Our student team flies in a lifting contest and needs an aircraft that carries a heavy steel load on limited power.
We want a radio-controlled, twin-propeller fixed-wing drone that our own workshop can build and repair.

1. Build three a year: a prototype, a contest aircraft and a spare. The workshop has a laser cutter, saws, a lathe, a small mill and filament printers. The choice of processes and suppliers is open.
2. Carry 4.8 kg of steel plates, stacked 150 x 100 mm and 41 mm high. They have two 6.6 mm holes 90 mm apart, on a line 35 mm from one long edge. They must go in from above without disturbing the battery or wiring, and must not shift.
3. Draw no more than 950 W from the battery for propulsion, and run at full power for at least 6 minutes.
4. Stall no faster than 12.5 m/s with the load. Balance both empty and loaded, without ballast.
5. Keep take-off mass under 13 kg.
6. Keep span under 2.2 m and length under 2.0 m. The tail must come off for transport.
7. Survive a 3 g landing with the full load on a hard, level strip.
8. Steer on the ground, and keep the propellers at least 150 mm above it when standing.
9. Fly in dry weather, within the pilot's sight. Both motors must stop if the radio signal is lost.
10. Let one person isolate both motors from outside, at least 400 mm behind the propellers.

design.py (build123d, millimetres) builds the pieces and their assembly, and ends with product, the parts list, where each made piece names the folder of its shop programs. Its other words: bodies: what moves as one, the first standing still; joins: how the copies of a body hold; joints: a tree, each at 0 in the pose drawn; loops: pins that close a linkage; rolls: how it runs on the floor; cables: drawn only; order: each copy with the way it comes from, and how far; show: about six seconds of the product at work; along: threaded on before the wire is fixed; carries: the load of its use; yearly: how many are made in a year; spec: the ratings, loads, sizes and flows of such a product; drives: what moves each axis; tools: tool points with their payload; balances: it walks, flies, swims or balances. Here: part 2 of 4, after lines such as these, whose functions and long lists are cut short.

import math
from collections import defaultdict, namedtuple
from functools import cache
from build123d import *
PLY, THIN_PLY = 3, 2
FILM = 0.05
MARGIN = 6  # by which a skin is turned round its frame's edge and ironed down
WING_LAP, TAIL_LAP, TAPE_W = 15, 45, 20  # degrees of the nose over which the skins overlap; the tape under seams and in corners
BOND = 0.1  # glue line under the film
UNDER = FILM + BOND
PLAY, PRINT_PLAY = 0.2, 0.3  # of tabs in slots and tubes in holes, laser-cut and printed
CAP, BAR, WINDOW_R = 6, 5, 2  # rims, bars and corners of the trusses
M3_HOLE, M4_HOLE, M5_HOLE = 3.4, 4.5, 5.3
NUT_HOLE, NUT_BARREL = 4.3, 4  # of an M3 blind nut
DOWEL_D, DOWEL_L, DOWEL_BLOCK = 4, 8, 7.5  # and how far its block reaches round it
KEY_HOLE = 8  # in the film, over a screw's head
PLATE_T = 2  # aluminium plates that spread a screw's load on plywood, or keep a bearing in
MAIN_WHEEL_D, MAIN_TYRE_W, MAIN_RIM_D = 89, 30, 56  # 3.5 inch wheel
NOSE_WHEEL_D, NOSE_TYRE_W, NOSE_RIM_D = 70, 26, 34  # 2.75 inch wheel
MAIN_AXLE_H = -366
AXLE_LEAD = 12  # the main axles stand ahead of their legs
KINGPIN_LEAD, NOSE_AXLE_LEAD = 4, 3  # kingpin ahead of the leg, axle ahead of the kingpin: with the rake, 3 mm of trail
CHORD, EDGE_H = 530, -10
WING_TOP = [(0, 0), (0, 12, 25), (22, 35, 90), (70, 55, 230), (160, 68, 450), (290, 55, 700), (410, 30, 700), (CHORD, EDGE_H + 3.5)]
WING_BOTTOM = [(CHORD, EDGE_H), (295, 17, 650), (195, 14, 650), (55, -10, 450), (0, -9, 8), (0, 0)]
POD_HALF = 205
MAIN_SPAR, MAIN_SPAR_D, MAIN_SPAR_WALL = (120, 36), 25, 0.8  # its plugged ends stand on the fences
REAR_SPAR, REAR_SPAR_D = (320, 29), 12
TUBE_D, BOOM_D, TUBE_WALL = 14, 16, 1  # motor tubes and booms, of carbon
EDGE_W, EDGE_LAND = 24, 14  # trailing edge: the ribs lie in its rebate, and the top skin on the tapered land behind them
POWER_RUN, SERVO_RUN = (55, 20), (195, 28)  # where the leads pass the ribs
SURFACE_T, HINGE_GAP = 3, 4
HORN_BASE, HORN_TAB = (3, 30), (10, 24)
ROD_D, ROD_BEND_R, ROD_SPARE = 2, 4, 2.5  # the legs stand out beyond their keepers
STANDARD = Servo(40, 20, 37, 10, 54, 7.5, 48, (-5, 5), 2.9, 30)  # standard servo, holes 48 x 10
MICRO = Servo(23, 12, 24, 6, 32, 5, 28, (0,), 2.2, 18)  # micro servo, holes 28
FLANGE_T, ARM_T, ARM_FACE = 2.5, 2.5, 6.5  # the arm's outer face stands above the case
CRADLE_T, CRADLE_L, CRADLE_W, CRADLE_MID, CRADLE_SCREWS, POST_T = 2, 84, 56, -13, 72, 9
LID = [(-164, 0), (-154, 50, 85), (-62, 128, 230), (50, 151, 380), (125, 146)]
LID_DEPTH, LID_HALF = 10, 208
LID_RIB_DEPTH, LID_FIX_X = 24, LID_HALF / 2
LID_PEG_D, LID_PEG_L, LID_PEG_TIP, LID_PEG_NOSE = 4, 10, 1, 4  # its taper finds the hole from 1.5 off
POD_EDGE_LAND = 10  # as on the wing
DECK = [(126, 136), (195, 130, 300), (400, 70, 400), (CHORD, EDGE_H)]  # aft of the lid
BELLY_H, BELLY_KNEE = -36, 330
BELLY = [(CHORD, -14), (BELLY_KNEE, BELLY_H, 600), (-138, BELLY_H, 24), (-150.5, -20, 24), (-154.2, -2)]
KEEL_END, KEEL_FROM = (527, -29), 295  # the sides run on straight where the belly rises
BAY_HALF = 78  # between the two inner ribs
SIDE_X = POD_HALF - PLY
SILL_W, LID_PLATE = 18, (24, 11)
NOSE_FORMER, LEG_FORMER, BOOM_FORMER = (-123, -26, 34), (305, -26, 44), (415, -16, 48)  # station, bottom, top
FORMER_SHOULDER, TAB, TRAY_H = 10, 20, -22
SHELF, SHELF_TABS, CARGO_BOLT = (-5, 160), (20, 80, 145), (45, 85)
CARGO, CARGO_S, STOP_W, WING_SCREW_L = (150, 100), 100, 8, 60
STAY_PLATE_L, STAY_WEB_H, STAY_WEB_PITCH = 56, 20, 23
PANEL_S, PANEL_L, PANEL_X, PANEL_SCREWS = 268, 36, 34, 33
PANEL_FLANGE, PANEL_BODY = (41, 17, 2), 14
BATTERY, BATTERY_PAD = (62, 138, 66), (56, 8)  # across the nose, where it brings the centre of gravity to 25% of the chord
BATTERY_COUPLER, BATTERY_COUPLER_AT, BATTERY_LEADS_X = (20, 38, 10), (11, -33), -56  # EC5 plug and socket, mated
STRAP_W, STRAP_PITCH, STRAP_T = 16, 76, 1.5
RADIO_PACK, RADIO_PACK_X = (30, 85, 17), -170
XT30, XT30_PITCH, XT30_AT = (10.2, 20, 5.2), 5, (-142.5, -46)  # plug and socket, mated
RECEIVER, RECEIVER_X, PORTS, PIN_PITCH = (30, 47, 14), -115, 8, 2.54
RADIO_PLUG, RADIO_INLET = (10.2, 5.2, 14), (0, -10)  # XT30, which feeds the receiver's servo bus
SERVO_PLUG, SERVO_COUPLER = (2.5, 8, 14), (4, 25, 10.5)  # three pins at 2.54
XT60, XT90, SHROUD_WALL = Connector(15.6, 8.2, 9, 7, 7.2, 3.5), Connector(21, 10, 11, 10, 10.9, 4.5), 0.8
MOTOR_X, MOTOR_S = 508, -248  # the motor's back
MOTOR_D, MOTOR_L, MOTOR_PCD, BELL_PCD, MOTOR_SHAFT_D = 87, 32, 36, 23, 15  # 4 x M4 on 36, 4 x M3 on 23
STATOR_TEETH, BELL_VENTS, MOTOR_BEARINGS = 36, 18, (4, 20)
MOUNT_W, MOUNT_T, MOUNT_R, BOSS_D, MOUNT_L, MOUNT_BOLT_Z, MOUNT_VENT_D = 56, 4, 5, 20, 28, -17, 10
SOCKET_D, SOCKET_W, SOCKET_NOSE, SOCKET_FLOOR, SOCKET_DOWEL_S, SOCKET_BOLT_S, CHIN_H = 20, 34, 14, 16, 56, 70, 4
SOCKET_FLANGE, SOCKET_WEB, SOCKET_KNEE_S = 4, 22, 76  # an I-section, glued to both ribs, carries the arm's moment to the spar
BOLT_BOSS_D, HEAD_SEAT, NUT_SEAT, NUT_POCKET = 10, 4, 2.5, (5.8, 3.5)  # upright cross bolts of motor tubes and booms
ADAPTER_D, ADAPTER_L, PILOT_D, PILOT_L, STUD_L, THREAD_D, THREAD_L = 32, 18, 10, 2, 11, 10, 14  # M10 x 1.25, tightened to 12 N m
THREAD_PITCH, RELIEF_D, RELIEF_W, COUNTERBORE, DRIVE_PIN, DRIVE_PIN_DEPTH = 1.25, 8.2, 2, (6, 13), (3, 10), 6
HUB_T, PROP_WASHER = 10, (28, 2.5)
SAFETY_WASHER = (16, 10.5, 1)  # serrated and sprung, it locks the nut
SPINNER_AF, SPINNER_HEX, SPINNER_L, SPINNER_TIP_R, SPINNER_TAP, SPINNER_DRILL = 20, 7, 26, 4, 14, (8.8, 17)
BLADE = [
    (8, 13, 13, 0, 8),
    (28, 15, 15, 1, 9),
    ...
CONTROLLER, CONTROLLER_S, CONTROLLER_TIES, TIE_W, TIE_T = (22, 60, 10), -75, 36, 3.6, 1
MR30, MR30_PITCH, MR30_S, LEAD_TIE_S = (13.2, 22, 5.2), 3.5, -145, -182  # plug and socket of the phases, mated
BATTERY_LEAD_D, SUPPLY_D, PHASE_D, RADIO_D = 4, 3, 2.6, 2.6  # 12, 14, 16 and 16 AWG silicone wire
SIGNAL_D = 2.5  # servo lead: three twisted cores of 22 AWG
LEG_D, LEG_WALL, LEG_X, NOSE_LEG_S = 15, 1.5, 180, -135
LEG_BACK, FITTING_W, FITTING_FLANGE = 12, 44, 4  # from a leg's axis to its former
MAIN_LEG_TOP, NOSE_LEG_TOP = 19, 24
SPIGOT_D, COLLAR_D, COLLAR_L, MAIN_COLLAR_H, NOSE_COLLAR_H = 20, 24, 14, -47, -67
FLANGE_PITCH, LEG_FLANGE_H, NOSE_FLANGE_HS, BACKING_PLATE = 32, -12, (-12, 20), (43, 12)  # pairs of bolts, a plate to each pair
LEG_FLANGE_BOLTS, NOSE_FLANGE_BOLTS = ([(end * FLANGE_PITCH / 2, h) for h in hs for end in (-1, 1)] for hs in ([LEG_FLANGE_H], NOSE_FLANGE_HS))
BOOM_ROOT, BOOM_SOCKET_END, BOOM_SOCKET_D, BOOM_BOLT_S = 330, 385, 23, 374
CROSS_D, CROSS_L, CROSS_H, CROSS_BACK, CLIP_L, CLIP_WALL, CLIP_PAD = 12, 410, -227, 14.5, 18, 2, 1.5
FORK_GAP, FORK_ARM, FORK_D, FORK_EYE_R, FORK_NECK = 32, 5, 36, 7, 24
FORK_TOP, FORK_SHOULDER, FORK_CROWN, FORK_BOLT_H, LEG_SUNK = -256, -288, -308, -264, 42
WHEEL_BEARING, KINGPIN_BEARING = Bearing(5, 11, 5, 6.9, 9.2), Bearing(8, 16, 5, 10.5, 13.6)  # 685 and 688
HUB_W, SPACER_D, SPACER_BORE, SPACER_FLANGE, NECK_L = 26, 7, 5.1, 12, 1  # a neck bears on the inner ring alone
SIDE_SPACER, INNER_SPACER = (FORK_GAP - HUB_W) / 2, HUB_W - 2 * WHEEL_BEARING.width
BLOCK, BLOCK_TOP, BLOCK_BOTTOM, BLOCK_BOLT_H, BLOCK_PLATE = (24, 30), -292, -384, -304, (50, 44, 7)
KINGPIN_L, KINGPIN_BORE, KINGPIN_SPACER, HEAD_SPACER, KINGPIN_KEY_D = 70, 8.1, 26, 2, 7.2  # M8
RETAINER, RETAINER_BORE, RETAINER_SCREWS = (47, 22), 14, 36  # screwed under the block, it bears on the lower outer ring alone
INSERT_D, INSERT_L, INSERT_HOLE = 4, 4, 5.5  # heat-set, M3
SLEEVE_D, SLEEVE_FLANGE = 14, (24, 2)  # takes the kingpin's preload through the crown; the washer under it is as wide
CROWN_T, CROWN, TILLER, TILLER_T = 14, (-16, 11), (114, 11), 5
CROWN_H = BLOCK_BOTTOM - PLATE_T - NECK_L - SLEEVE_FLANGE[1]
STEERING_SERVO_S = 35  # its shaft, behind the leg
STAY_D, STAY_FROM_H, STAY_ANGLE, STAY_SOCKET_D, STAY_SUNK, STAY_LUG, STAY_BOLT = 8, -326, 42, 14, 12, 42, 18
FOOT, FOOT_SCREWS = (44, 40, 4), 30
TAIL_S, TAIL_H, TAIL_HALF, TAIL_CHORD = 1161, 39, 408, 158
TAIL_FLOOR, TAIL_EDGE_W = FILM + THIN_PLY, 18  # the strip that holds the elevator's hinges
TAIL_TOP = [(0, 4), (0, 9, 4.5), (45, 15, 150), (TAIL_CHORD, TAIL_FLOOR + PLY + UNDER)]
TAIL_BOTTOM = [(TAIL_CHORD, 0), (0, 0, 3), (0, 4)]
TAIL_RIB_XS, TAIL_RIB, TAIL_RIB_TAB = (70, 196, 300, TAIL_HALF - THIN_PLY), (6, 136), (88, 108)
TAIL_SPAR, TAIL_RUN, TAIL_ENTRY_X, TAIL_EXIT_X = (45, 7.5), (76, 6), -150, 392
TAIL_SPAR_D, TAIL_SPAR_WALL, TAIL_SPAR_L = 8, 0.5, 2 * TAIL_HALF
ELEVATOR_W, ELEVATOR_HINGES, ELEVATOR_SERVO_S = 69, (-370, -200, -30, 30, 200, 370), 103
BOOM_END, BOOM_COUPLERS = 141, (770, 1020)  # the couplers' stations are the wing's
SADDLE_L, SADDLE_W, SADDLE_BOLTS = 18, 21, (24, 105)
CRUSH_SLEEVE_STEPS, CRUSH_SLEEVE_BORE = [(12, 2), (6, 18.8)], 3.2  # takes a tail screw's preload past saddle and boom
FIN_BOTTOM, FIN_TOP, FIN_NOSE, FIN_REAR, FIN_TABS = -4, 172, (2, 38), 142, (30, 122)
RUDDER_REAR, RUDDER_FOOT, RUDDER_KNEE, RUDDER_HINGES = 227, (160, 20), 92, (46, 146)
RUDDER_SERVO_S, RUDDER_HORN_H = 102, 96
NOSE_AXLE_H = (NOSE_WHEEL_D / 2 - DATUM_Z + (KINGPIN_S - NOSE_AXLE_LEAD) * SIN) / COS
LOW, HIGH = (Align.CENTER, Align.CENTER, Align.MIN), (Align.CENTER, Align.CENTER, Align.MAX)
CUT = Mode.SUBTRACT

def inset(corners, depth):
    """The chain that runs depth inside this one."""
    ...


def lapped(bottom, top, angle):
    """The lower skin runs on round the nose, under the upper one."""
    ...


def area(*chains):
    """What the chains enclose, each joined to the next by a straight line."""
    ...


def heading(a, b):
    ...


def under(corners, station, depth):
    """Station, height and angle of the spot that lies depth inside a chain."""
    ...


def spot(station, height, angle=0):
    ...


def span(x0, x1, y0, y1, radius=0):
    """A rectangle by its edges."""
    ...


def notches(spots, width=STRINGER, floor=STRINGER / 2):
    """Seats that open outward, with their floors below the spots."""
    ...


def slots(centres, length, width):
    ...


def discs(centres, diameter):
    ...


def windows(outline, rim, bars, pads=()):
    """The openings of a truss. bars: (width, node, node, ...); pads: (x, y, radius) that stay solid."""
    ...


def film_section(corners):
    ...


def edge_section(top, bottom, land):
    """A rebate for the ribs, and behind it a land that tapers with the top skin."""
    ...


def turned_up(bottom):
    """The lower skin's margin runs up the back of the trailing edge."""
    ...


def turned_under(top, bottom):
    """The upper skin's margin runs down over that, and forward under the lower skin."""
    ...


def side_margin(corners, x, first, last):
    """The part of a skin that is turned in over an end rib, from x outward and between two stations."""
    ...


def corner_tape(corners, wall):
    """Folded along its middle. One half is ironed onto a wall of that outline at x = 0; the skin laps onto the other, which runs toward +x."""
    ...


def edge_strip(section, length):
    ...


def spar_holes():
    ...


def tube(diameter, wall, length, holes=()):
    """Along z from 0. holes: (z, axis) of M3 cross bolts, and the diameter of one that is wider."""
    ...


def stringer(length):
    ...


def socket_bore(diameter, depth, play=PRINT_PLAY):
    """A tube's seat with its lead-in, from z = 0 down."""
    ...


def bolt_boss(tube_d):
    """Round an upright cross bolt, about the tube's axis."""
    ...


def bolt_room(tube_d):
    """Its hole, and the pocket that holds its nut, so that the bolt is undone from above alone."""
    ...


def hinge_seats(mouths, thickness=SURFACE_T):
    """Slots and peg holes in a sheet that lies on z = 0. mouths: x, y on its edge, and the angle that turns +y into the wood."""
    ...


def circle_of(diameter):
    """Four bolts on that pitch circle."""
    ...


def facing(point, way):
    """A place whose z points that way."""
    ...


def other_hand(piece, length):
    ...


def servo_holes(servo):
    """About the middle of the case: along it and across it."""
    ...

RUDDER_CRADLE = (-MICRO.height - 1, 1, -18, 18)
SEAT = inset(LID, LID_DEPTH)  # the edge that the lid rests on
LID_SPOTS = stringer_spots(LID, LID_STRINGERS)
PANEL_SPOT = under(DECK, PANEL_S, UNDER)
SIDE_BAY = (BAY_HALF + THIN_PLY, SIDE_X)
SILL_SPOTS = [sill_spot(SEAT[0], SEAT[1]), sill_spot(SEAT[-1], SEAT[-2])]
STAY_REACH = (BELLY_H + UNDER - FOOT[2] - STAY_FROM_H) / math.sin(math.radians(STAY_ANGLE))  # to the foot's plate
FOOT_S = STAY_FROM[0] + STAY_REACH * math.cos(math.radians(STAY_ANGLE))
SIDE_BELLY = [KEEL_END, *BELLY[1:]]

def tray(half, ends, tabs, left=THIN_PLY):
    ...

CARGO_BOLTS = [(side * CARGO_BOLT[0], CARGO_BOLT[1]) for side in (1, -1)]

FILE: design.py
@cache
def make_cargo_shelf():
    with BuildPart() as part:
        with BuildSketch():
            add(tray(BAY_HALF, SHELF, SHELF_TABS))
            add(discs(CARGO_BOLTS, 6.4), mode=CUT)
            with Locations((0, SHELF[0] + 38)):
                with GridLocations(70, 0, 2, 1):
                    RectangleRounded(54, 50, 10, mode=CUT)
        extrude(amount=PLY)
    return part.part


@cache
def make_cargo_stop():
    with BuildPart() as part:
        Box(CARGO[0], STOP_W, PLY, align=LOW)
    return part.part


@cache
def make_cargo_clamp():
    with BuildPart() as part:
        with BuildSketch():
            SlotOverall(130, 30)
            add(discs([(x, 0) for x, _ in CARGO_BOLTS], 6.6), mode=CUT)
        extrude(amount=PLY)
    return part.part


@cache
def make_bolt_plate():
    """It keeps the cargo screws' nuts from turning."""
    with BuildPart() as part:
        with BuildSketch():
            SlotOverall(116, 22)
            with Locations(*((x, 0) for x, _ in CARGO_BOLTS)):
                RegularPolygon((10 + PLAY) / 2, 6, major_radius=False, mode=CUT)
        extrude(amount=PLY)
    return part.part


@cache
def make_stay_plate():
    with BuildPart() as part:
        with BuildSketch():
            Rectangle(2 * SIDE_BAY[0], STAY_PLATE_L)
            with GridLocations(FOOT_SCREWS, 0, 2, 1):
                Circle(NUT_HOLE / 2, mode=CUT)
        extrude(amount=PLY)
    return part.part


@cache
def make_stay_web():
    """Two stand on the stay's plate, and carry its thrust to the ribs."""
    with BuildPart() as part:
        Box(2 * SIDE_BAY[0], STAY_WEB_H, PLY, align=LOW)
    return part.part


@cache
def make_switch_panel():
    with BuildPart() as part:
        with BuildSketch():
            Rectangle(2 * SIDE_BAY[0], PANEL_L)
            with GridLocations(2 * PANEL_X, 0, 2, 1):
                Rectangle(XT90.width + 0.6, XT90.thickness + 0.6, mode=CUT)
                with GridLocations(PANEL_SCREWS, 0, 2, 1):
                    Circle(NUT_HOLE / 2, mode=CUT)
        extrude(amount=PLY)
    return part.part


POD_EDGE_SECTION = edge_section(DECK, BELLY, POD_EDGE_LAND)


@cache
def make_pod_edge():
    return edge_strip(POD_EDGE_SECTION, 2 * SIDE_X)


@cache
def make_pod_stringer():
    return stringer(2 * POD_HALF)


LID_FIXINGS = [(side * LID_FIX_X, 0) for side in (1, -1)]
LID_EDGE_H = LID_DEPTH - PLY - UNDER


def sill_strip(hole_d):
    with BuildPart() as part:
        with BuildSketch():
            Rectangle(2 * POD_HALF, SILL_W)
            add(discs(LID_FIXINGS, hole_d), mode=CUT)
        extrude(amount=PLY)
    return part.part


@cache
def make_sill():
    """Its holes take the lid's pegs at the front, and blind nuts at the rear."""
    return sill_strip(NUT_HOLE)


@cache
def make_lid_sill():
    return sill_strip(M3_HOLE)


def spreader(size, holes):
    """Under the heads or nuts of M3 screws that clamp plywood."""
    with BuildPart() as part:
        with BuildSketch():
            SlotOverall(*size)
            add(discs(holes, M3_HOLE), mode=CUT)
        extrude(amount=PLATE_T)
    return part.part


@cache
def make_lid_plate():
    return spreader(LID_PLATE, [(0, 0)])


@cache
def make_lid_peg():
    with BuildPart() as part:
        Cylinder(LID_PEG_D / 2, LID_PEG_L - LID_PEG_NOSE, align=LOW)
        with Locations((0, 0, LID_PEG_L)):
            Cone(LID_PEG_D / 2, LID_PEG_TIP / 2, LID_PEG_NOSE, align=HIGH)
    return part.part


@cache
def make_lid_edge():
    with BuildPart() as part:
        Box(2 * POD_HALF, LID_EDGE_H, PLY, align=LOW)
    return part.part


@cache
def make_lid_rib():
    with BuildPart() as part:
        with BuildSketch():
            add(area(inset(LID, UNDER), inset(LID, LID_RIB_DEPTH)[::-1]))
            add(notches(LID_SPOTS), mode=CUT)
            inner, edge, deep = -(SILL_W + PLAY) / 2, SILL_W / 2 - PLY - BOND, 2 * LID_RIB_DEPTH
            run_out = [(inner - SILL_W - deep / 2, -deep), (inner - SILL_W, 0)]  # clear of the nose socket
            rebate = [(inner, 0), (inner, PLY), (edge, PLY), (edge, deep), (SILL_W, deep), (SILL_W, -deep), *run_out]
            for sill, outward in zip(SILL_SPOTS, (-1, 1)):
                with Locations(spot(*sill)):
                    add(area([(outward * x, y) for x, y in rebate]), mode=CUT)
        extrude(amount=PLY)
    return part.part


@cache
def make_lid_film():
    with BuildPart() as part:
        with BuildSketch(Plane.YZ):
            add(film_section(LID))
        extrude(amount=LID_HALF - BOND)
        with BuildSketch(Plane(Pos((LID_HALF - BOND) / 2, *SILL_SPOTS[1][:2]) * Rot(SILL_SPOTS[1][2], 0, 0))):
            Circle(KEY_HOLE / 2)
        extrude(amount=2 * LID_DEPTH, mode=CUT)
    return part.part


@cache
def make_lid_tape():
    """On the middle rib; both of the lid's films are ironed onto it."""
    with BuildPart() as part:
        with BuildSketch(Plane.YZ):
            add(film_section(inset(LID, UNDER - FILM)))
        extrude(amount=TAPE_W / 2, both=True)
    return part.part


@cache
def make_pod_side_film():
    with BuildPart() as part:
        with BuildSketch():
            add(area(SEAT, DECK, SIDE_BELLY))
            add(spar_holes(), mode=CUT)
            add(discs([POWER_RUN, SERVO_RUN], 20), mode=CUT)
        extrude(amount=FILM)
    return part.part


NOSE_LEAD_HOLE = (-14, -110)
TAIL_LEAD_X, TAIL_LEAD_H = -155, 25


SKIN_HALF = POD_HALF + FILM
BELLY_SKIN = [*turned_up(BELLY), tuple((spot(*SILL_SPOTS[0]) * Pos(MARGIN - SILL_W / 2, 0)).position)[:2]]  # at the front it laps onto the sill
DECK_SKIN = turned_under(DECK, BELLY)


def belly_film(skin, half):
    with BuildPart() as part:
        with BuildSketch(Plane.YZ):
            add(film_section(skin))
        extrude(amount=half, both=True)
        with BuildSketch():
            add(discs([(0, NOSE_LEG_S), (LEG_X, REAR_SPAR[0]), (-LEG_X, REAR_SPAR[0])], SPIGOT_D + 1))
            add(discs([NOSE_LEAD_HOLE], 9))
            with Locations((0, FOOT_S)):
                RectangleRounded(FOOT[0] + 1, FOOT[1] + 1, 5)
            for side in (1, -1):
                add(span(side * (SIDE_X - PLAY), side * (half + 1), KEEL_FROM, CHORD + EDGE_W))
        extrude(amount=2 * BELLY_H, mode=CUT)
    return part.part


def deck_film(skin, half):
    slope = heading(DECK[-2], DECK[-1])
    fall = -math.sin(math.radians(slope))
    with BuildPart() as part:
        with BuildSketch(Plane.YZ):
            add(film_section(skin))
        extrude(amount=half, both=True)
        with BuildSketch(Plane(Pos(0, *DECK[-1]) * Rot(slope, 0, 0))):  # the booms and the tail's leads pass at a slant
            for x, height, radius in (
                (LEG_X, REAR_SPAR[1], BOOM_D / 2 + 0.5), (-LEG_X, REAR_SPAR[1], BOOM_D / 2 + 0.5), (TAIL_LEAD_X, TAIL_LEAD_H, 6)
            ):
                with Locations((x, (EDGE_H - height) / fall)):
                    Ellipse(radius, radius / fall)
        extrude(amount=2, both=True, mode=CUT)
        with BuildSketch(Plane(Pos(0, *DECK[-1]) * Rot(slope, 0, 0)).offset(1)):  # the rear margin passes between the sides
            for side in (1, -1):
                add(span(side * (SIDE_X - PLAY), side * (half + 1), -4, EDGE_W))
        extrude(amount=-2 * MARGIN, mode=CUT)
        with BuildSketch(Plane(Pos(0, *PANEL_SPOT[:2]) * Rot(PANEL_SPOT[2], 0, 0))):
            with GridLocations(2 * PANEL_X, 0, 2, 1):
                RectangleRounded(PANEL_FLANGE[0] + 3, PANEL_FLANGE[1] + 3, 3)
        extrude(amount=2, both=True, mode=CUT)
        extrude(discs([(side * LEG_X, BOOM_BOLT_S) for side in (1, -1)], KEY_HOLE), DECK[0][1], mode=CUT)
    return part.part


def over_the_sides(film, corners, last):
    """With its margins turned onto the pod's sides as far as that station; the side films lap over them."""
    with BuildPart() as part:
        add(film)
        for x in (POD_HALF, -SKIN_HALF):
            add(side_margin(corners, x, LID[0][0], last))
    return part.part


@cache
def make_belly_film():
    return over_the_sides(belly_film(BELLY_SKIN, SKIN_HALF), BELLY, KEEL_FROM)


@cache
def make_deck_film():
    return over_the_sides(deck_film(DECK_SKIN, SKIN_HALF), DECK, CHORD - MARGIN)


# Propeller drives. z points forward.


@cache
def make_motor_socket():
    """About the main spar's axis, in the airframe's directions."""
    nose, dowel, bolt = (station - MAIN_SPAR[0] for station in (SOCKET_NOSE, SOCKET_DOWEL_S, SOCKET_BOLT_S))
    ring, seat = MAIN_SPAR_D / 2 + 3, TUBE_D / 2 + HEAD_SEAT
    flank = [(dowel + DOWEL_BLOCK - 2, seat), (SOCKET_KNEE_S - MAIN_SPAR[0], seat), (-2, ring - 0.2)]
    with BuildPart() as part:
        with BuildSketch(Plane.YZ):
            Polygon(*flank, *((y, -z) for y, z in flank[::-1]), align=None)
        extrude(amount=SOCKET_W / 2, both=True)
        with BuildSketch(Plane.YZ.offset(SOCKET_WEB / 2), Plane.YZ.offset(-SOCKET_W / 2)):
            Polygon(*((y, z - SOCKET_FLANGE) for y, z in flank), *((y, SOCKET_FLANGE - z) for y, z in flank[::-1]), align=None)
        extrude(amount=(SOCKET_W - SOCKET_WEB) / 2, dir=(1, 0, 0), mode=CUT)
        Cylinder(ring, SOCKET_W, rotation=(0, 90, 0))
        with BuildSketch(Plane.XZ):
            Circle(SOCKET_D / 2)
        extrude(amount=-nose)
        with Locations((0, dowel, 0)):
            Box(SOCKET_W, 2 * DOWEL_BLOCK, 2 * DOWEL_BLOCK)
        with Locations((0, bolt, 0)):
            add(bolt_boss(TUBE_D))
        with BuildSketch(Plane.YZ):  # the chin that closes the film's notch
            with Locations((-MAIN_SPAR[0], -MAIN_SPAR[1])):
                add(area(WING_TOP, WING_BOTTOM))
                Polygon((-1, CHIN_H), (9, CHIN_H), (44, 28), (44, 32), (-1, 32), align=None, mode=Mode.INTERSECT)
        extrude(amount=SOCKET_D / 2 - 0.5, both=True)
        Cylinder((MAIN_SPAR_D + PRINT_PLAY) / 2, SOCKET_W, rotation=(0, 90, 0), mode=CUT)
        with Locations(facing((0, nose, 0), (0, -1, 0))):
            add(socket_bore(TUBE_D, -nose - SOCKET_FLOOR), mode=CUT)
        with Locations((0, bolt, 0)):
            add(bolt_room(TUBE_D), mode=CUT)
        with Locations(*((side * SOCKET_W / 2, dowel, 0) for side in (1, -1))):
            Cylinder((DOWEL_D + PRINT_PLAY) / 2, 2 * (DOWEL_L - PLY + 1), rotation=(0, 90, 0), mode=CUT)
    return part.part


MOTOR_TUBE_ROOT = MAIN_SPAR[0] - SOCKET_FLOOR
MOTOR_TUBE_L = MOTOR_TUBE_ROOT - MOTOR_S - MOUNT_T
MOTOR_TUBE_HOLES = [(MOTOR_TUBE_ROOT - SOCKET_BOLT_S, "Y"), (MOTOR_TUBE_L + MOUNT_T + MOUNT_BOLT_Z, "X")]
MOUNT_BORE, EDGE_BREAK = TUBE_D + 0.1, 0.5


@cache
def make_motor_tube():
    return tube(TUBE_D, TUBE_WALL, MOTOR_TUBE_L, MOTOR_TUBE_HOLES)


@cache
def make_motor_mount():
    with BuildPart() as part:
        with BuildSketch():
            RectangleRounded(MOUNT_W, MOUNT_W, MOUNT_R)
            with Locations(*circle_of(MOTOR_PCD)):
                Circle(M4_HOLE / 2, mode=CUT)
        extrude(amount=-MOUNT_T)
        Cylinder(BOSS_D / 2, MOUNT_L, align=HIGH)
        Cylinder(MOUNT_VENT_D / 2, MOUNT_L, align=HIGH, mode=CUT)
        with Locations((0, 0, -MOUNT_T)):
            Cylinder(MOUNT_BORE / 2, MOUNT_L, align=HIGH, mode=CUT)
        chamfer(part.edges().group_by(Axis.Z)[0].sort_by(SortBy.RADIUS)[0], EDGE_BREAK)
        with Locations((0, 0, MOUNT_BOLT_Z)):
            Cylinder(M3_HOLE / 2, BOSS_D, rotation=(0, 90, 0), mode=CUT)
    return part.part


def revolved(*profile):
    with BuildPart() as part:
        with BuildSketch(Plane.XZ):
            Polygon(*profile, align=None)
        revolve(axis=Axis.Z)
    return part.part


@cache
def make_motor_stator():
    """Base, bearing tube and the laminated teeth."""
    with BuildPart() as part:
        add(revolved(
            (9, 0), (26, 0), (38, 5), (38, 7), (15, 7), (15, 14), (25, 14), (25, 18), (15, 18), (15, 25), (12, 25), (12, 20), (10.5, 20),
            (10.5, 9), (12, 9), (12, 4), (9, 4),
        ))
        Cylinder(12, 4, align=LOW, mode=CUT)
        with BuildSketch(Plane.XY.offset(11)):
            Circle(27)
            Circle(24, mode=CUT)
            with PolarLocations(33, STATOR_TEETH):
                Rectangle(13, 2)
        extrude(amount=10)
        with Locations(*circle_of(MOTOR_PCD)):
            Cylinder(2, 7, align=LOW, mode=CUT)
        with PolarLocations(31, 8, 22.5):
            Cylinder(4, 7, align=LOW, mode=CUT)
    return part.part


@cache
def make_motor_winding():
    with BuildPart() as part:
        with PolarLocations(33, STATOR_TEETH):
            with Locations((0, 0, 16)):
                Box(10, 4.4, 15)
                Box(10, 2, 10, mode=CUT)
        add(revolved((27.2, 8), (29, 8), (29, 10), (27.2, 10)))
    return part.part


@cache
def make_motor_bearing():
    return tube(24, (24 - MOTOR_SHAFT_D - 0.04) / 2, 5)  # 6802


@cache
def make_motor_bell():
    """Magnet ring, vented front and shaft."""
    radius, shaft = MOTOR_D / 2, MOTOR_SHAFT_D / 2
    with BuildPart() as part:
        add(revolved(
            (4, 2), (8.5, 2), (8.5, 3.95), (shaft, 3.95), (shaft, 25.05), (9, 25.05), (9, 26), (17, 26), (17, 28.5), (40, 25), (40, 8),
            (radius, 8), (radius, 26), (radius - 2, 28), (18, MOTOR_L), (PILOT_D / 2, MOTOR_L), (PILOT_D / 2, MOTOR_L - 3),
            (4, MOTOR_L - 3),
        ))
        with BuildSketch(Plane.XY.offset(24)):
            with PolarLocations(0, BELL_VENTS):
                Polygon((22, -2.2), (38.5, -4.8), (38.5, 4.8), (22, 2.2), align=None)
        extrude(amount=10, mode=CUT)
        with Locations((0, 0, MOTOR_L)):
            with Locations(*circle_of(BELL_PCD)):
                Cylinder(1.5, 6, align=HIGH, mode=CUT)
    return part.part


STUD_D = PILOT_D - 0.05
STUD_END = ADAPTER_L + STUD_L
ADAPTER_END = STUD_END + THREAD_L
DRIVE_PINS = [(0, end * BELL_PCD / 2) for end in (1, -1)]  # they key the propeller, so that its drag does not reach the nut
PIN_HOLE_D = DRIVE_PIN[0] - 0.02  # blind, and reamed for a press fit: the pins stop on their floors
THREAD_CHAMFER = 1


@cache
def make_propeller_adapter():
    body, stud, thread, c = ADAPTER_D / 2, STUD_D / 2, THREAD_D / 2, EDGE_BREAK
    pilot = [(0, -PILOT_L), (stud - c, -PILOT_L), (stud, c - PILOT_L), (stud, 0)]
    flange = [(body - c, 0), (body, c), (body, ADAPTER_L - c), (body - c, ADAPTER_L)]
    shank = [(stud, ADAPTER_L), (stud, STUD_END)]
    relief = [(RELIEF_D / 2, STUD_END), (RELIEF_D / 2, STUD_END + RELIEF_W)]
    screw = [(thread, STUD_END + RELIEF_W), (thread, ADAPTER_END - THREAD_CHAMFER), (thread - THREAD_CHAMFER, ADAPTER_END), (0, ADAPTER_END)]
    with BuildPart() as part:
        add(revolved(*pilot, *flange, *shank, *relief, *screw))
        with Locations((0, 0, ADAPTER_L)):
            with Locations(*circle_of(BELL_PCD)):
                Cylinder(M3_HOLE / 2, ADAPTER_L, align=HIGH, mode=CUT)
                Cylinder(COUNTERBORE[0] / 2, COUNTERBORE[1], align=HIGH, mode=CUT)
            with Locations(*DRIVE_PINS):
                Cylinder(PIN_HOLE_D / 2, DRIVE_PIN_DEPTH, align=HIGH, mode=CUT)
    return part.part


@cache
def make_left_hand_adapter():
    """For the right propeller, whose sense would undo a right-hand nut. Only the thread differs."""
    with BuildPart() as part:
        add(make_propeller_adapter())
    return part.part


def blade_section(radius, lead, trail, angle, thickness):
    """A cambered aerofoil; toward the hub it fills out to an oval."""
    chord, camber = lead + trail, min(radius / 128, 1) * 0.3
    shape = [(0.03, 0.42), (0.12, 0.8), (0.32, 1), (0.6, 0.82), (0.85, 0.42)]
    oval = max(1 - radius / 100, 0)
    rise = lambda t, h: (1 - oval) * h + oval * 2 * math.sqrt(t * (1 - t))
    plane = Plane((0, radius, HUB_T / 2), x_dir=(1, 0, 0), z_dir=(0, -1, 0)) * Rot(0, 0, -angle)
    with BuildSketch(Plane(plane)) as sketch:
        with BuildLine():
            for face in (1, -1):
                points = [(chord * t - lead, thickness * rise(t, h) * (face / 2 + camber)) for t, h in shape]
                Spline((-lead, 0), *points, (trail, 0))
        make_face()
    return sketch.sketch


@cache
def make_left_propeller():
    with BuildPart() as blade:
        loft([blade_section(*row) for row in BLADE])
    with BuildPart() as part:
        Cylinder(ADAPTER_D / 2, HUB_T, align=LOW)
        with PolarLocations(0, 2):
            add(blade.part)
        Cylinder(PILOT_D / 2, HUB_T, align=LOW, mode=CUT)
        with Locations(*DRIVE_PINS):
            Cylinder(DRIVE_PIN[0] / 2 + 0.05, HUB_T, align=LOW, mode=CUT)
    return part.part


@cache
def make_right_propeller():
    return other_hand(make_left_propeller(), 0)


WASHER_BORE = PILOT_D + 0.1


@cache
def make_propeller_washer():
    return tube(PROP_WASHER[0], (PROP_WASHER[0] - WASHER_BORE) / 2, PROP_WASHER[1])


@cache
def make_safety_washer():
    outside, bore, thickness = SAFETY_WASHER  # pressed flat, and without its serrations
    return tube(outside, (outside - bore) / 2, thickness)


SPINNER_BASE_R = SPINNER_AF / 2 - 0.5
SPINNER_NOSE = [(SPINNER_L, 0), (SPINNER_L, 3, SPINNER_TIP_R), (SPINNER_HEX + 8, SPINNER_BASE_R, 20), (SPINNER_HEX, SPINNER_BASE_R)]


@cache
def make_spinner_nut():
    drill_d, drill_depth = SPINNER_DRILL
    with BuildPart() as part:
        with BuildSketch():
            RegularPolygon(SPINNER_AF / 2, 6, major_radius=False)
        extrude(amount=SPINNER_HEX)
        with BuildSketch(Plane.XZ):
            add(area([(r, z, *radius) for z, r, *radius in SPINNER_NOSE] + [(0, SPINNER_HEX)]))
        revolve(axis=Axis.Z)
        add(
            revolved(
                (0, 0), (THREAD_D / 2, 0), (THREAD_D / 2, SPINNER_TAP), (drill_d / 2, SPINNER_TAP), (drill_d / 2, drill_depth),
                (0, drill_depth + 0.3 * drill_d),
            ),
            mode=CUT,
        )
    return part.part


@cache
def make_left_hand_spinner_nut():
    with BuildPart() as part:
        add(make_spinner_nut())
    return part.part


@cache
def make_controller():
    with BuildPart() as part:
        with BuildSketch(Plane.XZ):
            RectangleRounded(CONTROLLER[0], CONTROLLER[2], 3)
        extrude(amount=CONTROLLER[1] / 2, both=True)
    return part.part


def cable_tie(width, high, corner, tube_d=TUBE_D, head_on_top=False):
    """Round a tube and what lies on top of it."""
    half, radius = width / 2, tube_d / 2
    head = radius + high + 0.3 if head_on_top else -radius - 4.5
    with BuildSketch() as bundle:
        Circle(radius)
        add(span(-half, half, radius, radius + high, corner))
        Polygon((0.4 - radius, 0), (radius - 0.4, 0), (half, radius + corner), (-half, radius + corner), align=None)
    with BuildPart() as part:
        with BuildSketch():
            add(Face(bundle.face().outer_wire().offset_2d(TIE_T)))
            add(span(-2.5, 2.5, head, head + 4.2))
            add(bundle.sketch, mode=CUT)
        extrude(amount=TIE_W / 2, both=True)
    return part.part


@cache
def make_controller_tie():
    return cable_tie(CONTROLLER[0], CONTROLLER[2], 3)


@cache
def make_phase_tie():
    return cable_tie(MR30[0], MR30[2], 1)


@cache
def make_lead_tie():
    return cable_tie(2 * MR30_PITCH + PHASE_D + 0.8, PHASE_D + 0.6, 1)


@cache
def make_boom_tie():
    return cable_tie(3 * SERVO_COUPLER[0], SERVO_COUPLER[2], 0.5, BOOM_D)


@cache
def make_leg_tie():
    return cable_tie(SIGNAL_D + 1, SIGNAL_D + 0.4, 1, LEG_D, head_on_top=True)


# Undercarriage. z runs up the leg, and heights are the airframe's.

MAIN_LEG_BOTTOM, NOSE_LEG_BOTTOM = FORK_TOP - LEG_SUNK, BLOCK_TOP - LEG_SUNK
MAIN_LEG_L, NOSE_LEG_L = MAIN_LEG_TOP - MAIN_LEG_BOTTOM, NOSE_LEG_TOP - NOSE_LEG_BOTTOM
# The collars' bolts run spanwise, where a landing bends the legs least.
MAIN_LEG_HOLES = [(h - MAIN_LEG_BOTTOM, axis) for h, axis in ((FORK_BOLT_H, "Y"), (CROSS_H, "Y"), (MAIN_COLLAR_H, "X"))]
NOSE_LEG_HOLES = [(h - NOSE_LEG_BOTTOM, "X") for h in (BLOCK_BOLT_H, NOSE_COLLAR_H)]
CROSS_HOLES = [(CROSS_L / 2 + side * LEG_X, "Y") for side in (1, -1)]
STAY_L = STAY_REACH - 2 * STAY_SUNK
STAY_HOLES = [(STAY_BOLT, "X"), (STAY_L - STAY_BOLT, "X")]
STAY_WAY = Vector(0, math.cos(math.radians(STAY_ANGLE)), math.sin(math.radians(STAY_ANGLE)))


@cache
def make_main_leg():
    return tube(LEG_D, LEG_WALL, MAIN_LEG_L, MAIN_LEG_HOLES)


@cache
def make_nose_leg():
    return tube(LEG_D, LEG_WALL, NOSE_LEG_L, NOSE_LEG_HOLES)


@cache
def make_cross_tube():
    return tube(CROSS_D, TUBE_WALL, CROSS_L, CROSS_HOLES)


@cache
def make_stay():
    return tube(STAY_D, TUBE_WALL, STAY_L, STAY_HOLES)


COLLAR_BORE, COLLAR_EDGE = SPIGOT_D + 0.3, 0.3


@cache
def make_leg_collar():
    with BuildPart() as part:
        Cylinder(COLLAR_D / 2, COLLAR_L)
        Cylinder(COLLAR_BORE / 2, COLLAR_L, mode=CUT)
        chamfer(part.edges().filter_by(GeomType.CIRCLE).group_by(Axis.Z)[-1], COLLAR_EDGE)
        Cylinder(M3_HOLE / 2, COLLAR_D, rotation=(0, 90, 0), mode=CUT)
    return part.part

@cache
def make_leg_fitting():
    """Joins rear spar, boom and main leg."""
    spar_h, bottom = REAR_SPAR[1], MAIN_COLLAR_H - COLLAR_L / 2
    boom_end, boom_bolt = BOOM_SOCKET_END - REAR_SPAR[0], BOOM_BOLT_S - REAR_SPAR[0]
    with BuildPart() as part:
        with BuildSketch(Plane.XZ.offset(LEG_BACK)):
            add(span(-FITTING_W / 2, FITTING_W / 2, LEG_FORMER[1] + 2, spar_h + 10, 3))
            add(discs(LEG_FLANGE_BOLTS, M3_HOLE), mode=CUT)
        extrude(amount=-FITTING_FLANGE)
        with Locations((0, 0, spar_h)):
            Cylinder(REAR_SPAR_D / 2 + 3.5, FITTING_W, rotation=(0, 90, 0))
        with Locations((0, 0, bottom)):
            Cylinder(SPIGOT_D / 2, spar_h - bottom, align=LOW)
        with BuildSketch(Plane.XZ):
            add(discs([(0, spar_h)], BOOM_SOCKET_D))
        extrude(amount=-boom_end)
        with BuildSketch(Plane.YZ):
            Polygon((0, spar_h), (0, -28), (10, -28), (boom_bolt - 7, spar_h - 12), (boom_bolt - 7, spar_h), align=None)
        extrude(amount=2, both=True)
        with Locations((0, boom_bolt, spar_h)):
            add(bolt_boss(BOOM_D))
        with Locations((0, 0, spar_h)):
            Cylinder((REAR_SPAR_D + PRINT_PLAY) / 2, FITTING_W, rotation=(0, 90, 0), mode=CUT)
        with Locations(facing((0, 0, bottom), (0, 0, -1))):
            add(socket_bore(LEG_D, MAIN_LEG_TOP - bottom), mode=CUT)
        with Locations(facing((0, boom_end, spar_h), (0, 1, 0))):
            add(socket_bore(BOOM_D, BOOM_SOCKET_END - BOOM_ROOT), mode=CUT)
        with Locations((0, boom_bolt, spar_h)):
            add(bolt_room(BOOM_D), mode=CUT)
        with Locations((0, 0, MAIN_COLLAR_H)):
            Cylinder(M3_HOLE / 2, SPIGOT_D, rotation=(0, 90, 0), mode=CUT)
    return part.part


@cache
def make_backing_plate():
    return spreader(BACKING_PLATE, [(x, 0) for x, _ in LEG_FLANGE_BOLTS])


@cache
def make_nose_socket():
    bottom, top = NOSE_COLLAR_H - COLLAR_L / 2, NOSE_LEG_TOP + 4
    with BuildPart() as part:
        with BuildSketch(Plane.XZ.offset(-LEG_BACK)):
            add(span(-FITTING_W / 2, FITTING_W / 2, NOSE_FORMER[1] + 2, top, 3))
            add(discs(NOSE_FLANGE_BOLTS, M3_HOLE), mode=CUT)
        extrude(amount=FITTING_FLANGE)
        with Locations((0, 0, bottom)):
            Cylinder(SPIGOT_D / 2, top - bottom, align=LOW)
        with Locations(facing((0, 0, bottom), (0, 0, -1))):
            add(socket_bore(LEG_D, NOSE_LEG_TOP - bottom), mode=CUT)
        with Locations((0, 0, NOSE_COLLAR_H)):
            Cylinder(M3_HOLE / 2, SPIGOT_D, rotation=(0, 90, 0), mode=CUT)
    return part.part


CLIP_FRONT, CLIP_REAR = -LEG_D / 2 - CLIP_WALL - CLIP_PAD, CROSS_BACK + CROSS_D / 2 + CLIP_WALL + CLIP_PAD


@cache
def make_cross_clip():
    with BuildPart() as part:
        Cylinder(LEG_D / 2 + CLIP_WALL, CLIP_L)
        with Locations((0, CROSS_BACK, 0)):
            Cylinder(CROSS_D / 2 + CLIP_WALL, CLIP_L, rotation=(0, 90, 0))
        with Locations((0, (CLIP_FRONT + CLIP_REAR) / 2, 0)):  # flat seats for head and nut
            Cylinder(4, CLIP_REAR - CLIP_FRONT, rotation=(90, 0, 0))
        with Locations((0, CROSS_BACK / 2, 0)):
            Box(12, CROSS_BACK, 12)
        Cylinder((LEG_D + PRINT_PLAY) / 2, CLIP_L, mode=CUT)
        with Locations((0, CROSS_BACK, 0)):
            Cylinder((CROSS_D + PRINT_PLAY) / 2, CLIP_L, rotation=(0, 90, 0), mode=CUT)
        Cylinder(M3_HOLE / 2, 3 * CLIP_REAR, rotation=(90, 0, 0), mode=CUT)
    return part.part


FORK_W = FORK_GAP + 2 * FORK_ARM


def fork_side(front, rear, top, knee, eye):
    """A fork's side: square down to the knee, then tapering to the eye."""
    y, z = eye
    with BuildSketch() as sketch:
        Polygon((front, top), (front, knee), (y - FORK_EYE_R, z), (y + FORK_EYE_R - 0.6, z - 2.7), (rear, knee), (rear, top), align=None)
        add(discs([eye], 2 * FORK_EYE_R + 0.2))
        add(discs([eye], M5_HOLE), mode=CUT)
    return sketch.sketch


@cache
def make_main_fork():
    with BuildPart() as part:
        with BuildSketch(Plane.YZ):
            add(fork_side(-FORK_D / 2, FORK_D / 2, FORK_SHOULDER, FORK_CROWN - 8, (-AXLE_LEAD, MAIN_AXLE_H)))
        extrude(amount=FORK_W / 2, both=True)
        with BuildSketch(Plane.XY.offset(FORK_SHOULDER)):
            Rectangle(FORK_W, FORK_D)
        with BuildSketch(Plane.XY.offset(2 * FORK_BOLT_H - FORK_TOP + 2)):
            Rectangle(FORK_NECK, FORK_NECK)
        loft()
        with Locations((0, 0, FORK_TOP)):
            Box(FORK_NECK, FORK_NECK, FORK_TOP - FORK_SHOULDER, align=HIGH)
        with BuildSketch(Plane.XZ):
            add(span(-FORK_GAP / 2, FORK_GAP / 2, MAIN_AXLE_H - 20, FORK_CROWN, 4))
        extrude(amount=FORK_D, both=True, mode=CUT)
        with Locations((0, 0, FORK_TOP)):
            add(socket_bore(LEG_D, LEG_SUNK), mode=CUT)
        with Locations((0, 0, FORK_BOLT_H)):
            Cylinder(M3_HOLE / 2, FORK_NECK, rotation=(90, 0, 0), mode=CUT)
    return part.part


@cache
def make_nose_fork():
    """About the kingpin."""
    with BuildPart() as part:
        with BuildSketch(Plane.YZ):
            add(fork_side(*CROWN, CROWN_H, CROWN_H - CROWN_T, (-NOSE_AXLE_LEAD, NOSE_AXLE_H)))
        extrude(amount=FORK_W / 2, both=True)
        with BuildSketch(Plane.XZ):
            add(span(-FORK_GAP / 2, FORK_GAP / 2, NOSE_AXLE_H - 20, CROWN_H - CROWN_T, 4))
        extrude(amount=FORK_D, both=True, mode=CUT)
        with BuildSketch(Plane.XY.offset(CROWN_H)):
            SlotOverall(*TILLER)
            add(discs([(side * (STANDARD.arm + 10 * k), 0) for side in (1, -1) for k in range(3)], ROD_D + 0.3), mode=CUT)
        extrude(amount=-TILLER_T)
        with Locations((0, 0, CROWN_H)):
            Cylinder((SLEEVE_D + PLAY) / 2, CROWN_T, align=HIGH, mode=CUT)
    return part.part


STEERING_CASE_H = CROWN_H - TILLER_T + ARM_FACE  # the top of the servo's case, which hangs downward
STEERING_MID = STEERING_SERVO_S + STANDARD.length / 2 - STANDARD.shaft
BEARING_SEAT_D = KINGPIN_BEARING.outside - 0.06  # one bore for both 688 bearings, which are pressed in between a shoulder and the retainer
BEARING_SEAT_L = KINGPIN_SPACER + 2 * KINGPIN_BEARING.width
RETAINER_HOLES = [(end * RETAINER_SCREWS / 2, 0) for end in (1, -1)]


@cache
def make_nose_block():
    width, depth = BLOCK
    shelf, stay_from = STEERING_CASE_H + STANDARD.sunk + FLANGE_T, Vector(0, depth / 2, STAY_FROM_H)
    mouth, lug = stay_from + STAY_WAY * STAY_LUG, Vector(0, -STAY_WAY.Z, STAY_WAY.Y) * STAY_SOCKET_D / 2
    with BuildPart() as part:
        with BuildSketch(Plane.XY.offset(BLOCK_BOTTOM)):
            RectangleRounded(width, depth, 1.5)
        extrude(amount=BLOCK_TOP - BLOCK_BOTTOM)
        with BuildSketch(Plane.XY.offset(BLOCK_BOTTOM)):
            add(span(-BLOCK_PLATE[0] / 2, BLOCK_PLATE[0] / 2, depth / 2 - BLOCK_PLATE[1], depth / 2, 6))
        extrude(amount=BLOCK_PLATE[2])
        with BuildSketch(Plane.XY.offset(shelf)):  # the servo's shelf, open to the left
            add(span(-18, STANDARD.width / 2, depth / 2 - 4, STEERING_MID + 29, 1.5))
            with Locations((0, STEERING_MID)):
                add(span(-(STANDARD.width + PLAY) / 2, 20, -(STANDARD.length + PLAY) / 2, (STANDARD.length + PLAY) / 2), mode=CUT)
                add(discs([(row, along) for along, row in servo_holes(STANDARD)], 2.5), mode=CUT)
        extrude(amount=POST_T)
        with BuildSketch(Plane.YZ):
            corners = (mouth - lug, mouth + lug, Vector(0, depth / 2 - 1, (mouth + lug).Z), stay_from - lug - STAY_WAY * 8)
            Polygon(*((p.Y, p.Z) for p in corners), align=None)
        extrude(amount=STAY_SOCKET_D / 2, both=True)
        with Locations(facing(mouth, STAY_WAY)):
            add(socket_bore(STAY_D, STAY_LUG - STAY_SUNK), mode=CUT)
        with Locations(stay_from + STAY_WAY * (STAY_SUNK + STAY_BOLT), (0, 0, BLOCK_BOLT_H)):
            Cylinder(M3_HOLE / 2, width, rotation=(0, 90, 0), mode=CUT)
        with Locations((0, 0, BLOCK_TOP)):
            add(socket_bore(LEG_D, LEG_SUNK), mode=CUT)
        # The kingpin goes in from below, head first; its key reaches it through the leg's socket.
        seat, room, key = BEARING_SEAT_D / 2, KINGPIN_BEARING.outer_face / 2 + 0.1, KINGPIN_KEY_D / 2
        low, shoulder, top = BLOCK_BOTTOM, BLOCK_BOTTOM + BEARING_SEAT_L, NOSE_LEG_BOTTOM
        with Locations((0, -KINGPIN_LEAD, 0)):
            add(
                revolved(
                    (0, low), (seat + 0.4, low), (seat, low + 0.4), (seat, shoulder), (room, shoulder), (room, top - 0.5 - room + key),
                    (key, top - 0.5), (key, top), (0, top),
                ),
                mode=CUT,
            )
        with Locations(*((x, -KINGPIN_LEAD, low) for x, _ in RETAINER_HOLES)):
            Cylinder(INSERT_D / 2, INSERT_HOLE, align=LOW, mode=CUT)
    return part.part


@cache
def make_bearing_retainer():
    with BuildPart() as part:
        with BuildSketch():
            SlotOverall(*RETAINER)
            Circle(RETAINER_BORE / 2, mode=CUT)
            add(discs(RETAINER_HOLES, M3_HOLE), mode=CUT)
        extrude(amount=PLATE_T)
    return part.part


@cache
def make_stay_foot():
    """About the point where the stay's axis meets the plate."""
    mouth = -STAY_WAY * STAY_LUG
    with BuildPart() as part:
        with BuildSketch(Plane(mouth, x_dir=(1, 0, 0), z_dir=STAY_WAY)):
            RectangleRounded(STAY_SOCKET_D, STAY_SOCKET_D, 3)
        extrude(amount=STAY_LUG + STAY_SOCKET_D)
        split(bisect_by=Plane.XY, keep=Keep.BOTTOM)
        with BuildSketch():
            RectangleRounded(*FOOT[:2], 5)
            with GridLocations(FOOT_SCREWS, 0, 2, 1):
                Circle(M3_HOLE / 2, mode=CUT)
        extrude(amount=FOOT[2])
        with Locations(facing(mouth, -STAY_WAY)):
            add(socket_bore(STAY_D, STAY_LUG - STAY_SUNK), mode=CUT)
        with Locations(-STAY_WAY * (STAY_SUNK + STAY_BOLT)):
            Cylinder(M3_HOLE / 2, STAY_SOCKET_D, rotation=(0, 90, 0), mode=CUT)
    return part.part


def wheel_hub(rim_d):
    rim, half, seat, shoulder = rim_d / 2, HUB_W / 2, (WHEEL_BEARING.outside - 0.08) / 2, HUB_W / 2 - WHEEL_BEARING.width
    side = [(4.7, shoulder), (seat, shoulder), (seat, half), (8, half), (9, half - 4), (rim - 4, half - 4), (rim - 2, half - 1), (rim, half - 1)]
    return revolved(*side, *((r, -z) for r, z in side[::-1]))


def tyre(diameter, width, rim_d):
    depth = 0.45 * width
    with BuildPart() as part:
        with BuildSketch(Plane.XZ):
            with Locations((diameter / 2 - depth, 0)):
                Ellipse(depth, width / 2)
            add(span(rim_d / 2, diameter / 2 - depth, 1 - HUB_W / 2, HUB_W / 2 - 1))
            add(span(0, rim_d / 2, -width, width), mode=CUT)
        revolve(axis=Axis.Z)
    return part.part


@cache
def make_main_hub():
    return wheel_hub(MAIN_RIM_D)


@cache
def make_nose_hub():
    return wheel_hub(NOSE_RIM_D)


@cache
def make_main_tyre():
    return tyre(MAIN_WHEEL_D, MAIN_TYRE_W, MAIN_RIM_D)


@cache
def make_nose_tyre():
    return tyre(NOSE_WHEEL_D, NOSE_TYRE_W, NOSE_RIM_D)


def bush(bore, steps):
    """Along z from 0. steps: diameter and length of each."""
    with BuildPart() as part:
        z = 0
        for diameter, length in steps:
            with Locations((0, 0, z)):
                Cylinder(diameter / 2, length, align=LOW)
            z += length
        Cylinder(bore / 2, z, align=LOW, mode=CUT)
    return part.part


SIDE_SPACER_STEPS = [(SPACER_FLANGE, SIDE_SPACER - NECK_L), (SPACER_D, NECK_L)]
SLEEVE_STEPS = [(KINGPIN_BEARING.inner_face, PLATE_T + NECK_L), SLEEVE_FLANGE, (SLEEVE_D, CROWN_T)]


@cache
def make_side_spacer():
    """Its flange spreads the axle's preload on the fork."""
    return bush(SPACER_BORE, SIDE_SPACER_STEPS)


@cache
def make_inner_spacer():
    return bush(SPACER_BORE, [(SPACER_D, INNER_SPACER)])


@cache
def make_crown_sleeve():
    return bush(KINGPIN_BORE, SLEEVE_STEPS)


@cache
def make_kingpin_spacer():
    return bush(KINGPIN_BORE, [(KINGPIN_BEARING.inner_face, KINGPIN_SPACER)])


@cache
def make_head_spacer():
    return bush(KINGPIN_BORE, [(KINGPIN_BEARING.inner_face, HEAD_SPACER)])


# Tail

BOOM_L = TAIL_S + BOOM_END - BOOM_ROOT
BOOM_HOLES = [(BOOM_BOLT_S - BOOM_ROOT, "Y"), *((TAIL_S + s - BOOM_ROOT, "Y", CRUSH_SLEEVE_STEPS[1][0] + BOND) for s in SADDLE_BOLTS)]
ELEVATOR_CRADLE = (ARM_FACE - THIN_PLY / 2 - CRADLE_MID, ELEVATOR_SERVO_S - STANDARD.length / 2 + STANDARD.shaft)
ELEVATOR_CRADLE_SCREWS = [(ELEVATOR_CRADLE[0], ELEVATOR_CRADLE[1] + end * CRADLE_SCREWS / 2) for end in (-1, 1)]
SADDLE_SCREWS = [(side * LEG_X, s) for side in (1, -1) for s in SADDLE_BOLTS]
SADDLE_DROP = TAIL_H + FILM - REAR_SPAR[1]
RUDDER_CRADLE_AT = (RUDDER_SERVO_S - MICRO.length / 2 + MICRO.shaft, RUDDER_HORN_H - ARM_FACE + THIN_PLY / 2)


@cache
def make_boom():
    return tube(BOOM_D, TUBE_WALL, BOOM_L, BOOM_HOLES)


@cache
def make_saddle():
    """About the boom's axis. It is bonded on, and spreads its sleeve's load round the tube."""
    (flange_d, _), (shank_d, _) = CRUSH_SLEEVE_STEPS
    with BuildPart() as part:
        with BuildSketch(Plane.XZ):
            add(span(-SADDLE_W / 2, SADDLE_W / 2, -SADDLE_W / 2, SADDLE_W, 7))
            add(span(-SADDLE_W, SADDLE_W, SADDLE_DROP, 2 * SADDLE_W), mode=CUT)
        extrude(amount=SADDLE_L / 2, both=True)
        with Locations(facing((0, -SADDLE_L / 2, 0), (0, -1, 0))):
            add(socket_bore(BOOM_D, SADDLE_L, PLAY), mode=CUT)
        Cylinder((shank_d + PRINT_PLAY) / 2, SADDLE_W, align=HIGH, mode=CUT)
        Cylinder((flange_d + PRINT_PLAY) / 2, SADDLE_W, align=LOW, mode=CUT)
    return part.part


@cache
def make_crush_sleeve():
    """The tail plate lies on its flange, and the screw's washer on its other end, which stands just proud of the saddle."""
    return bush(CRUSH_SLEEVE_BORE, CRUSH_SLEEVE_STEPS)


@cache
def make_tail_plate():
    front, rim = 3.2, (14, TAIL_CHORD - 15)
    bays = [(76, 166), (204, 296), (306, 398)]  # windows under the film
    with BuildPart() as part:
        with BuildSketch():
            add(span(-TAIL_HALF, TAIL_HALF, front, TAIL_CHORD))
            for s in FIN_TABS:
                add(span(-TAIL_HALF - PLY, TAIL_HALF + PLY, s - TAB / 2, s + TAB / 2))
            for side in (1, -1):
                for x0, x1 in bays:
                    add(span(side * x0, side * x1, *rim, 12), mode=CUT)
                for x in TAIL_RIB_XS[:-1]:
                    add(slots([(side * (x + THIN_PLY / 2), sum(TAIL_RIB_TAB) / 2)], THIN_PLY, TAIL_RIB_TAB[1] - TAIL_RIB_TAB[0]), mode=CUT)
                add(slots([(side * (TAIL_HALF - THIN_PLY / 2), sum(TAIL_RIB_TAB) / 2)], THIN_PLY, TAIL_RIB_TAB[1] - TAIL_RIB_TAB[0]), mode=CUT)
            add(span(-65, -12, *rim, 12), mode=CUT)
            add(span(-4, 65, rim[0], 46, 12), mode=CUT)
            add(span(-4, 42, 68, 118, 12), mode=CUT)
            add(discs(SADDLE_SCREWS + ELEVATOR_CRADLE_SCREWS, NUT_HOLE), mode=CUT)
        extrude(amount=THIN_PLY)
    return part.part


@cache
def make_tail_rib():
    with BuildPart() as part:
        with BuildSketch():
            add(area(inset(TAIL_TOP, UNDER), TAIL_BOTTOM))
            add(span(*TAIL_RIB, TAIL_FLOOR, 20), mode=Mode.INTERSECT)
            add(span(*TAIL_RIB_TAB, UNDER, TAIL_FLOOR))
            add(discs([TAIL_SPAR], TAIL_SPAR_D + PLAY), mode=CUT)
            with Locations(TAIL_RUN):  # a servo plug passes
                RectangleRounded(SERVO_PLUG[1] + 1, 4, 1, mode=CUT)
        extrude(amount=THIN_PLY)
    return part.part


@cache
def make_tail_spar():
    return tube(TAIL_SPAR_D, TAIL_SPAR_WALL, TAIL_SPAR_L)


@cache
def make_tail_nose():
    return stringer(2 * TAIL_HALF)


TAIL_EDGE_SLOTS = [(x, TAIL_EDGE_W / 2, 180) for x in ELEVATOR_HINGES]
TAIL_SKIN = lapped(TAIL_BOTTOM, TAIL_TOP, TAIL_LAP)


@cache
def make_tail_edge():
    with BuildPart() as part:
        Box(2 * TAIL_HALF, TAIL_EDGE_W, PLY, align=LOW)
        add(hinge_seats(TAIL_EDGE_SLOTS), mode=CUT)
    return part.part


@cache
def make_tail_top_film():
    with BuildPart() as part:
        with BuildSketch(Plane.YZ):
            add(film_section(TAIL_TOP))
        extrude(amount=TAIL_HALF - 2 * FILM, both=True)
        extrude(discs([(side * TAIL_EXIT_X, TAIL_RUN[0]) for side in (1, -1)], 12), 20, mode=CUT)
    return part.part


@cache
def make_tail_bottom_film():
    with BuildPart() as part:
        with BuildSketch(Plane.YZ):
            add(film_section(TAIL_SKIN))
        extrude(amount=TAIL_HALF, both=True)
        with BuildSketch():
            with Locations(*SADDLE_SCREWS):
                Rectangle(SADDLE_W + 1, SADDLE_L + 1)
            with Locations(ELEVATOR_CRADLE):
                RectangleRounded(CRADLE_W + 1, CRADLE_L + 1, 3)
            with Locations((TAIL_ENTRY_X, TAIL_RUN[0])):
                SlotOverall(24, 10)
        extrude(amount=1, both=True, mode=CUT)
    return part.part


def fin_outline():
    return area([(FIN_NOSE[0], FIN_BOTTOM), (FIN_NOSE[1], FIN_TOP, 6), (FIN_REAR, FIN_TOP), (FIN_REAR, FIN_BOTTOM)])


@cache
def make_right_fin_tape():
    """In the corner between the tailplane's top and the fin, behind the skins' lap."""
    return corner_tape([under(TAIL_TOP, TAPE_W / 2, 0)[:2], *TAIL_TOP[2:]], fin_outline())


@cache
def make_left_fin_tape():
    return other_hand(make_right_fin_tape(), 0)


def rudder_cradle_outline(margin):
    (s, h), (low, high, front, rear) = RUDDER_CRADLE_AT, RUDDER_CRADLE
    return span(s + front - margin, s + rear + margin, h + low - margin, h + high + margin, 2)


FIN_SLOTS = [(FIN_REAR, h, 90) for h in RUDDER_HINGES]
RUDDER_SLOTS = [(FIN_REAR + HINGE_GAP, h, -90) for h in RUDDER_HINGES]


@cache
def make_fin():
    s, h = RUDDER_CRADLE_AT
    # A truss under the film
    bars = [
        (28, (0, 2), (FIN_REAR, 2)),
        (36, (FIN_REAR, 0), (FIN_REAR, FIN_TOP)),
        (30, (s - 6, h - 12), (FIN_REAR, h - 12)),
        (BAR, (8, 12), (s, h - 12), (FIN_NOSE[1], FIN_TOP)),
    ]
    with BuildPart() as part:
        with BuildSketch():
            add(fin_outline())
            add(windows(fin_outline(), CAP + 1, bars), mode=CUT)
            add(slots([(s, FILM + THIN_PLY / 2) for s in FIN_TABS], TAB, THIN_PLY), mode=CUT)
        extrude(amount=PLY)
        add(hinge_seats(FIN_SLOTS), mode=CUT)
    return part.part


@cache
def make_fin_outer_film():
    with BuildPart() as part:
        extrude(fin_outline(), FILM)
    return part.part


@cache
def make_fin_inner_film():
    with BuildPart() as part:
        with BuildSketch():
            add(fin_outline())
            add(area(inset(TAIL_TOP, -0.5), [(TAIL_CHORD, -10), (-1, -10)]), mode=CUT)
            add(rudder_cradle_outline(0.5), mode=CUT)
        extrude(amount=FILM)
    return part.part


@cache
def make_rudder():
    pivot = FIN_REAR + HINGE_GAP / 2
    with BuildPart() as part:
        with BuildSketch() as sketch:
            front = pivot + HINGE_GAP / 2
            Polygon((front, RUDDER_FOOT[1]), RUDDER_FOOT, (RUDDER_REAR, RUDDER_KNEE), (RUDDER_REAR, FIN_TOP), (front, FIN_TOP), align=None)
            fillet(sketch.vertices(), 1.5)
            add(slots([(pivot + sum(HORN_TAB) / 2, RUDDER_HORN_H)], HORN_TAB[1] - HORN_TAB[0], THIN_PLY), mode=CUT)
        extrude(amount=SURFACE_T)
        add(hinge_seats(RUDDER_SLOTS), mode=CUT)
    return part.part


# Electrics


def pack(size, radius):
    with BuildPart() as part:
        with BuildSketch(Plane.XZ):
            add(span(-size[0] / 2, size[0] / 2, 0, size[2], radius))
        extrude(amount=size[1] / 2, both=True)
    return part.part


def strap(size, tray_t):
    with BuildPart() as part:
        with BuildSketch(Plane.XZ):
            add(span(-size[0] / 2 - STRAP_T, size[0] / 2 + STRAP_T, -tray_t - STRAP_T, size[2] + STRAP_T, STRAP_T))
            add(span(-size[0] / 2, size[0] / 2, -tray_t, size[2]), mode=CUT)
        extrude(amount=STRAP_W / 2, both=True)
    return part.part


@cache
def make_battery():
    return pack(BATTERY, 3)


@cache
def make_radio_pack():
    return pack(RADIO_PACK, 3)


@cache
def make_radio_coupler():
    return pack(XT30, 1)


@cache
def make_battery_coupler():
    return pack(BATTERY_COUPLER, 1)


@cache
def make_phase_coupler():
    return pack(MR30, 1)


@cache
def make_servo_coupler():
    return pack(SERVO_COUPLER, 0.5)


@cache
def make_battery_strap():
    return strap(BATTERY, PLY)


@cache
def make_radio_strap():
    return strap(RADIO_PACK, THIN_PLY)


RECEIVER_PINS = [((k - (PORTS - 1) / 2) * PIN_PITCH, RECEIVER[1] / 2 - 8) for k in range(PORTS)]
PLUG_SUNK = 7


def xt30_outline(tight=0):
    """Two bevelled corners key the plug."""
    with BuildSketch() as sketch:
        Rectangle(RADIO_PLUG[0] - tight, RADIO_PLUG[1] - tight)
        chamfer(sketch.vertices().group_by(Axis.X)[0], 1.5)
    return sketch.sketch


@cache
def make_radio_plug():
    with BuildPart() as part:
        extrude(xt30_outline(), RADIO_PLUG[2])
    return part.part
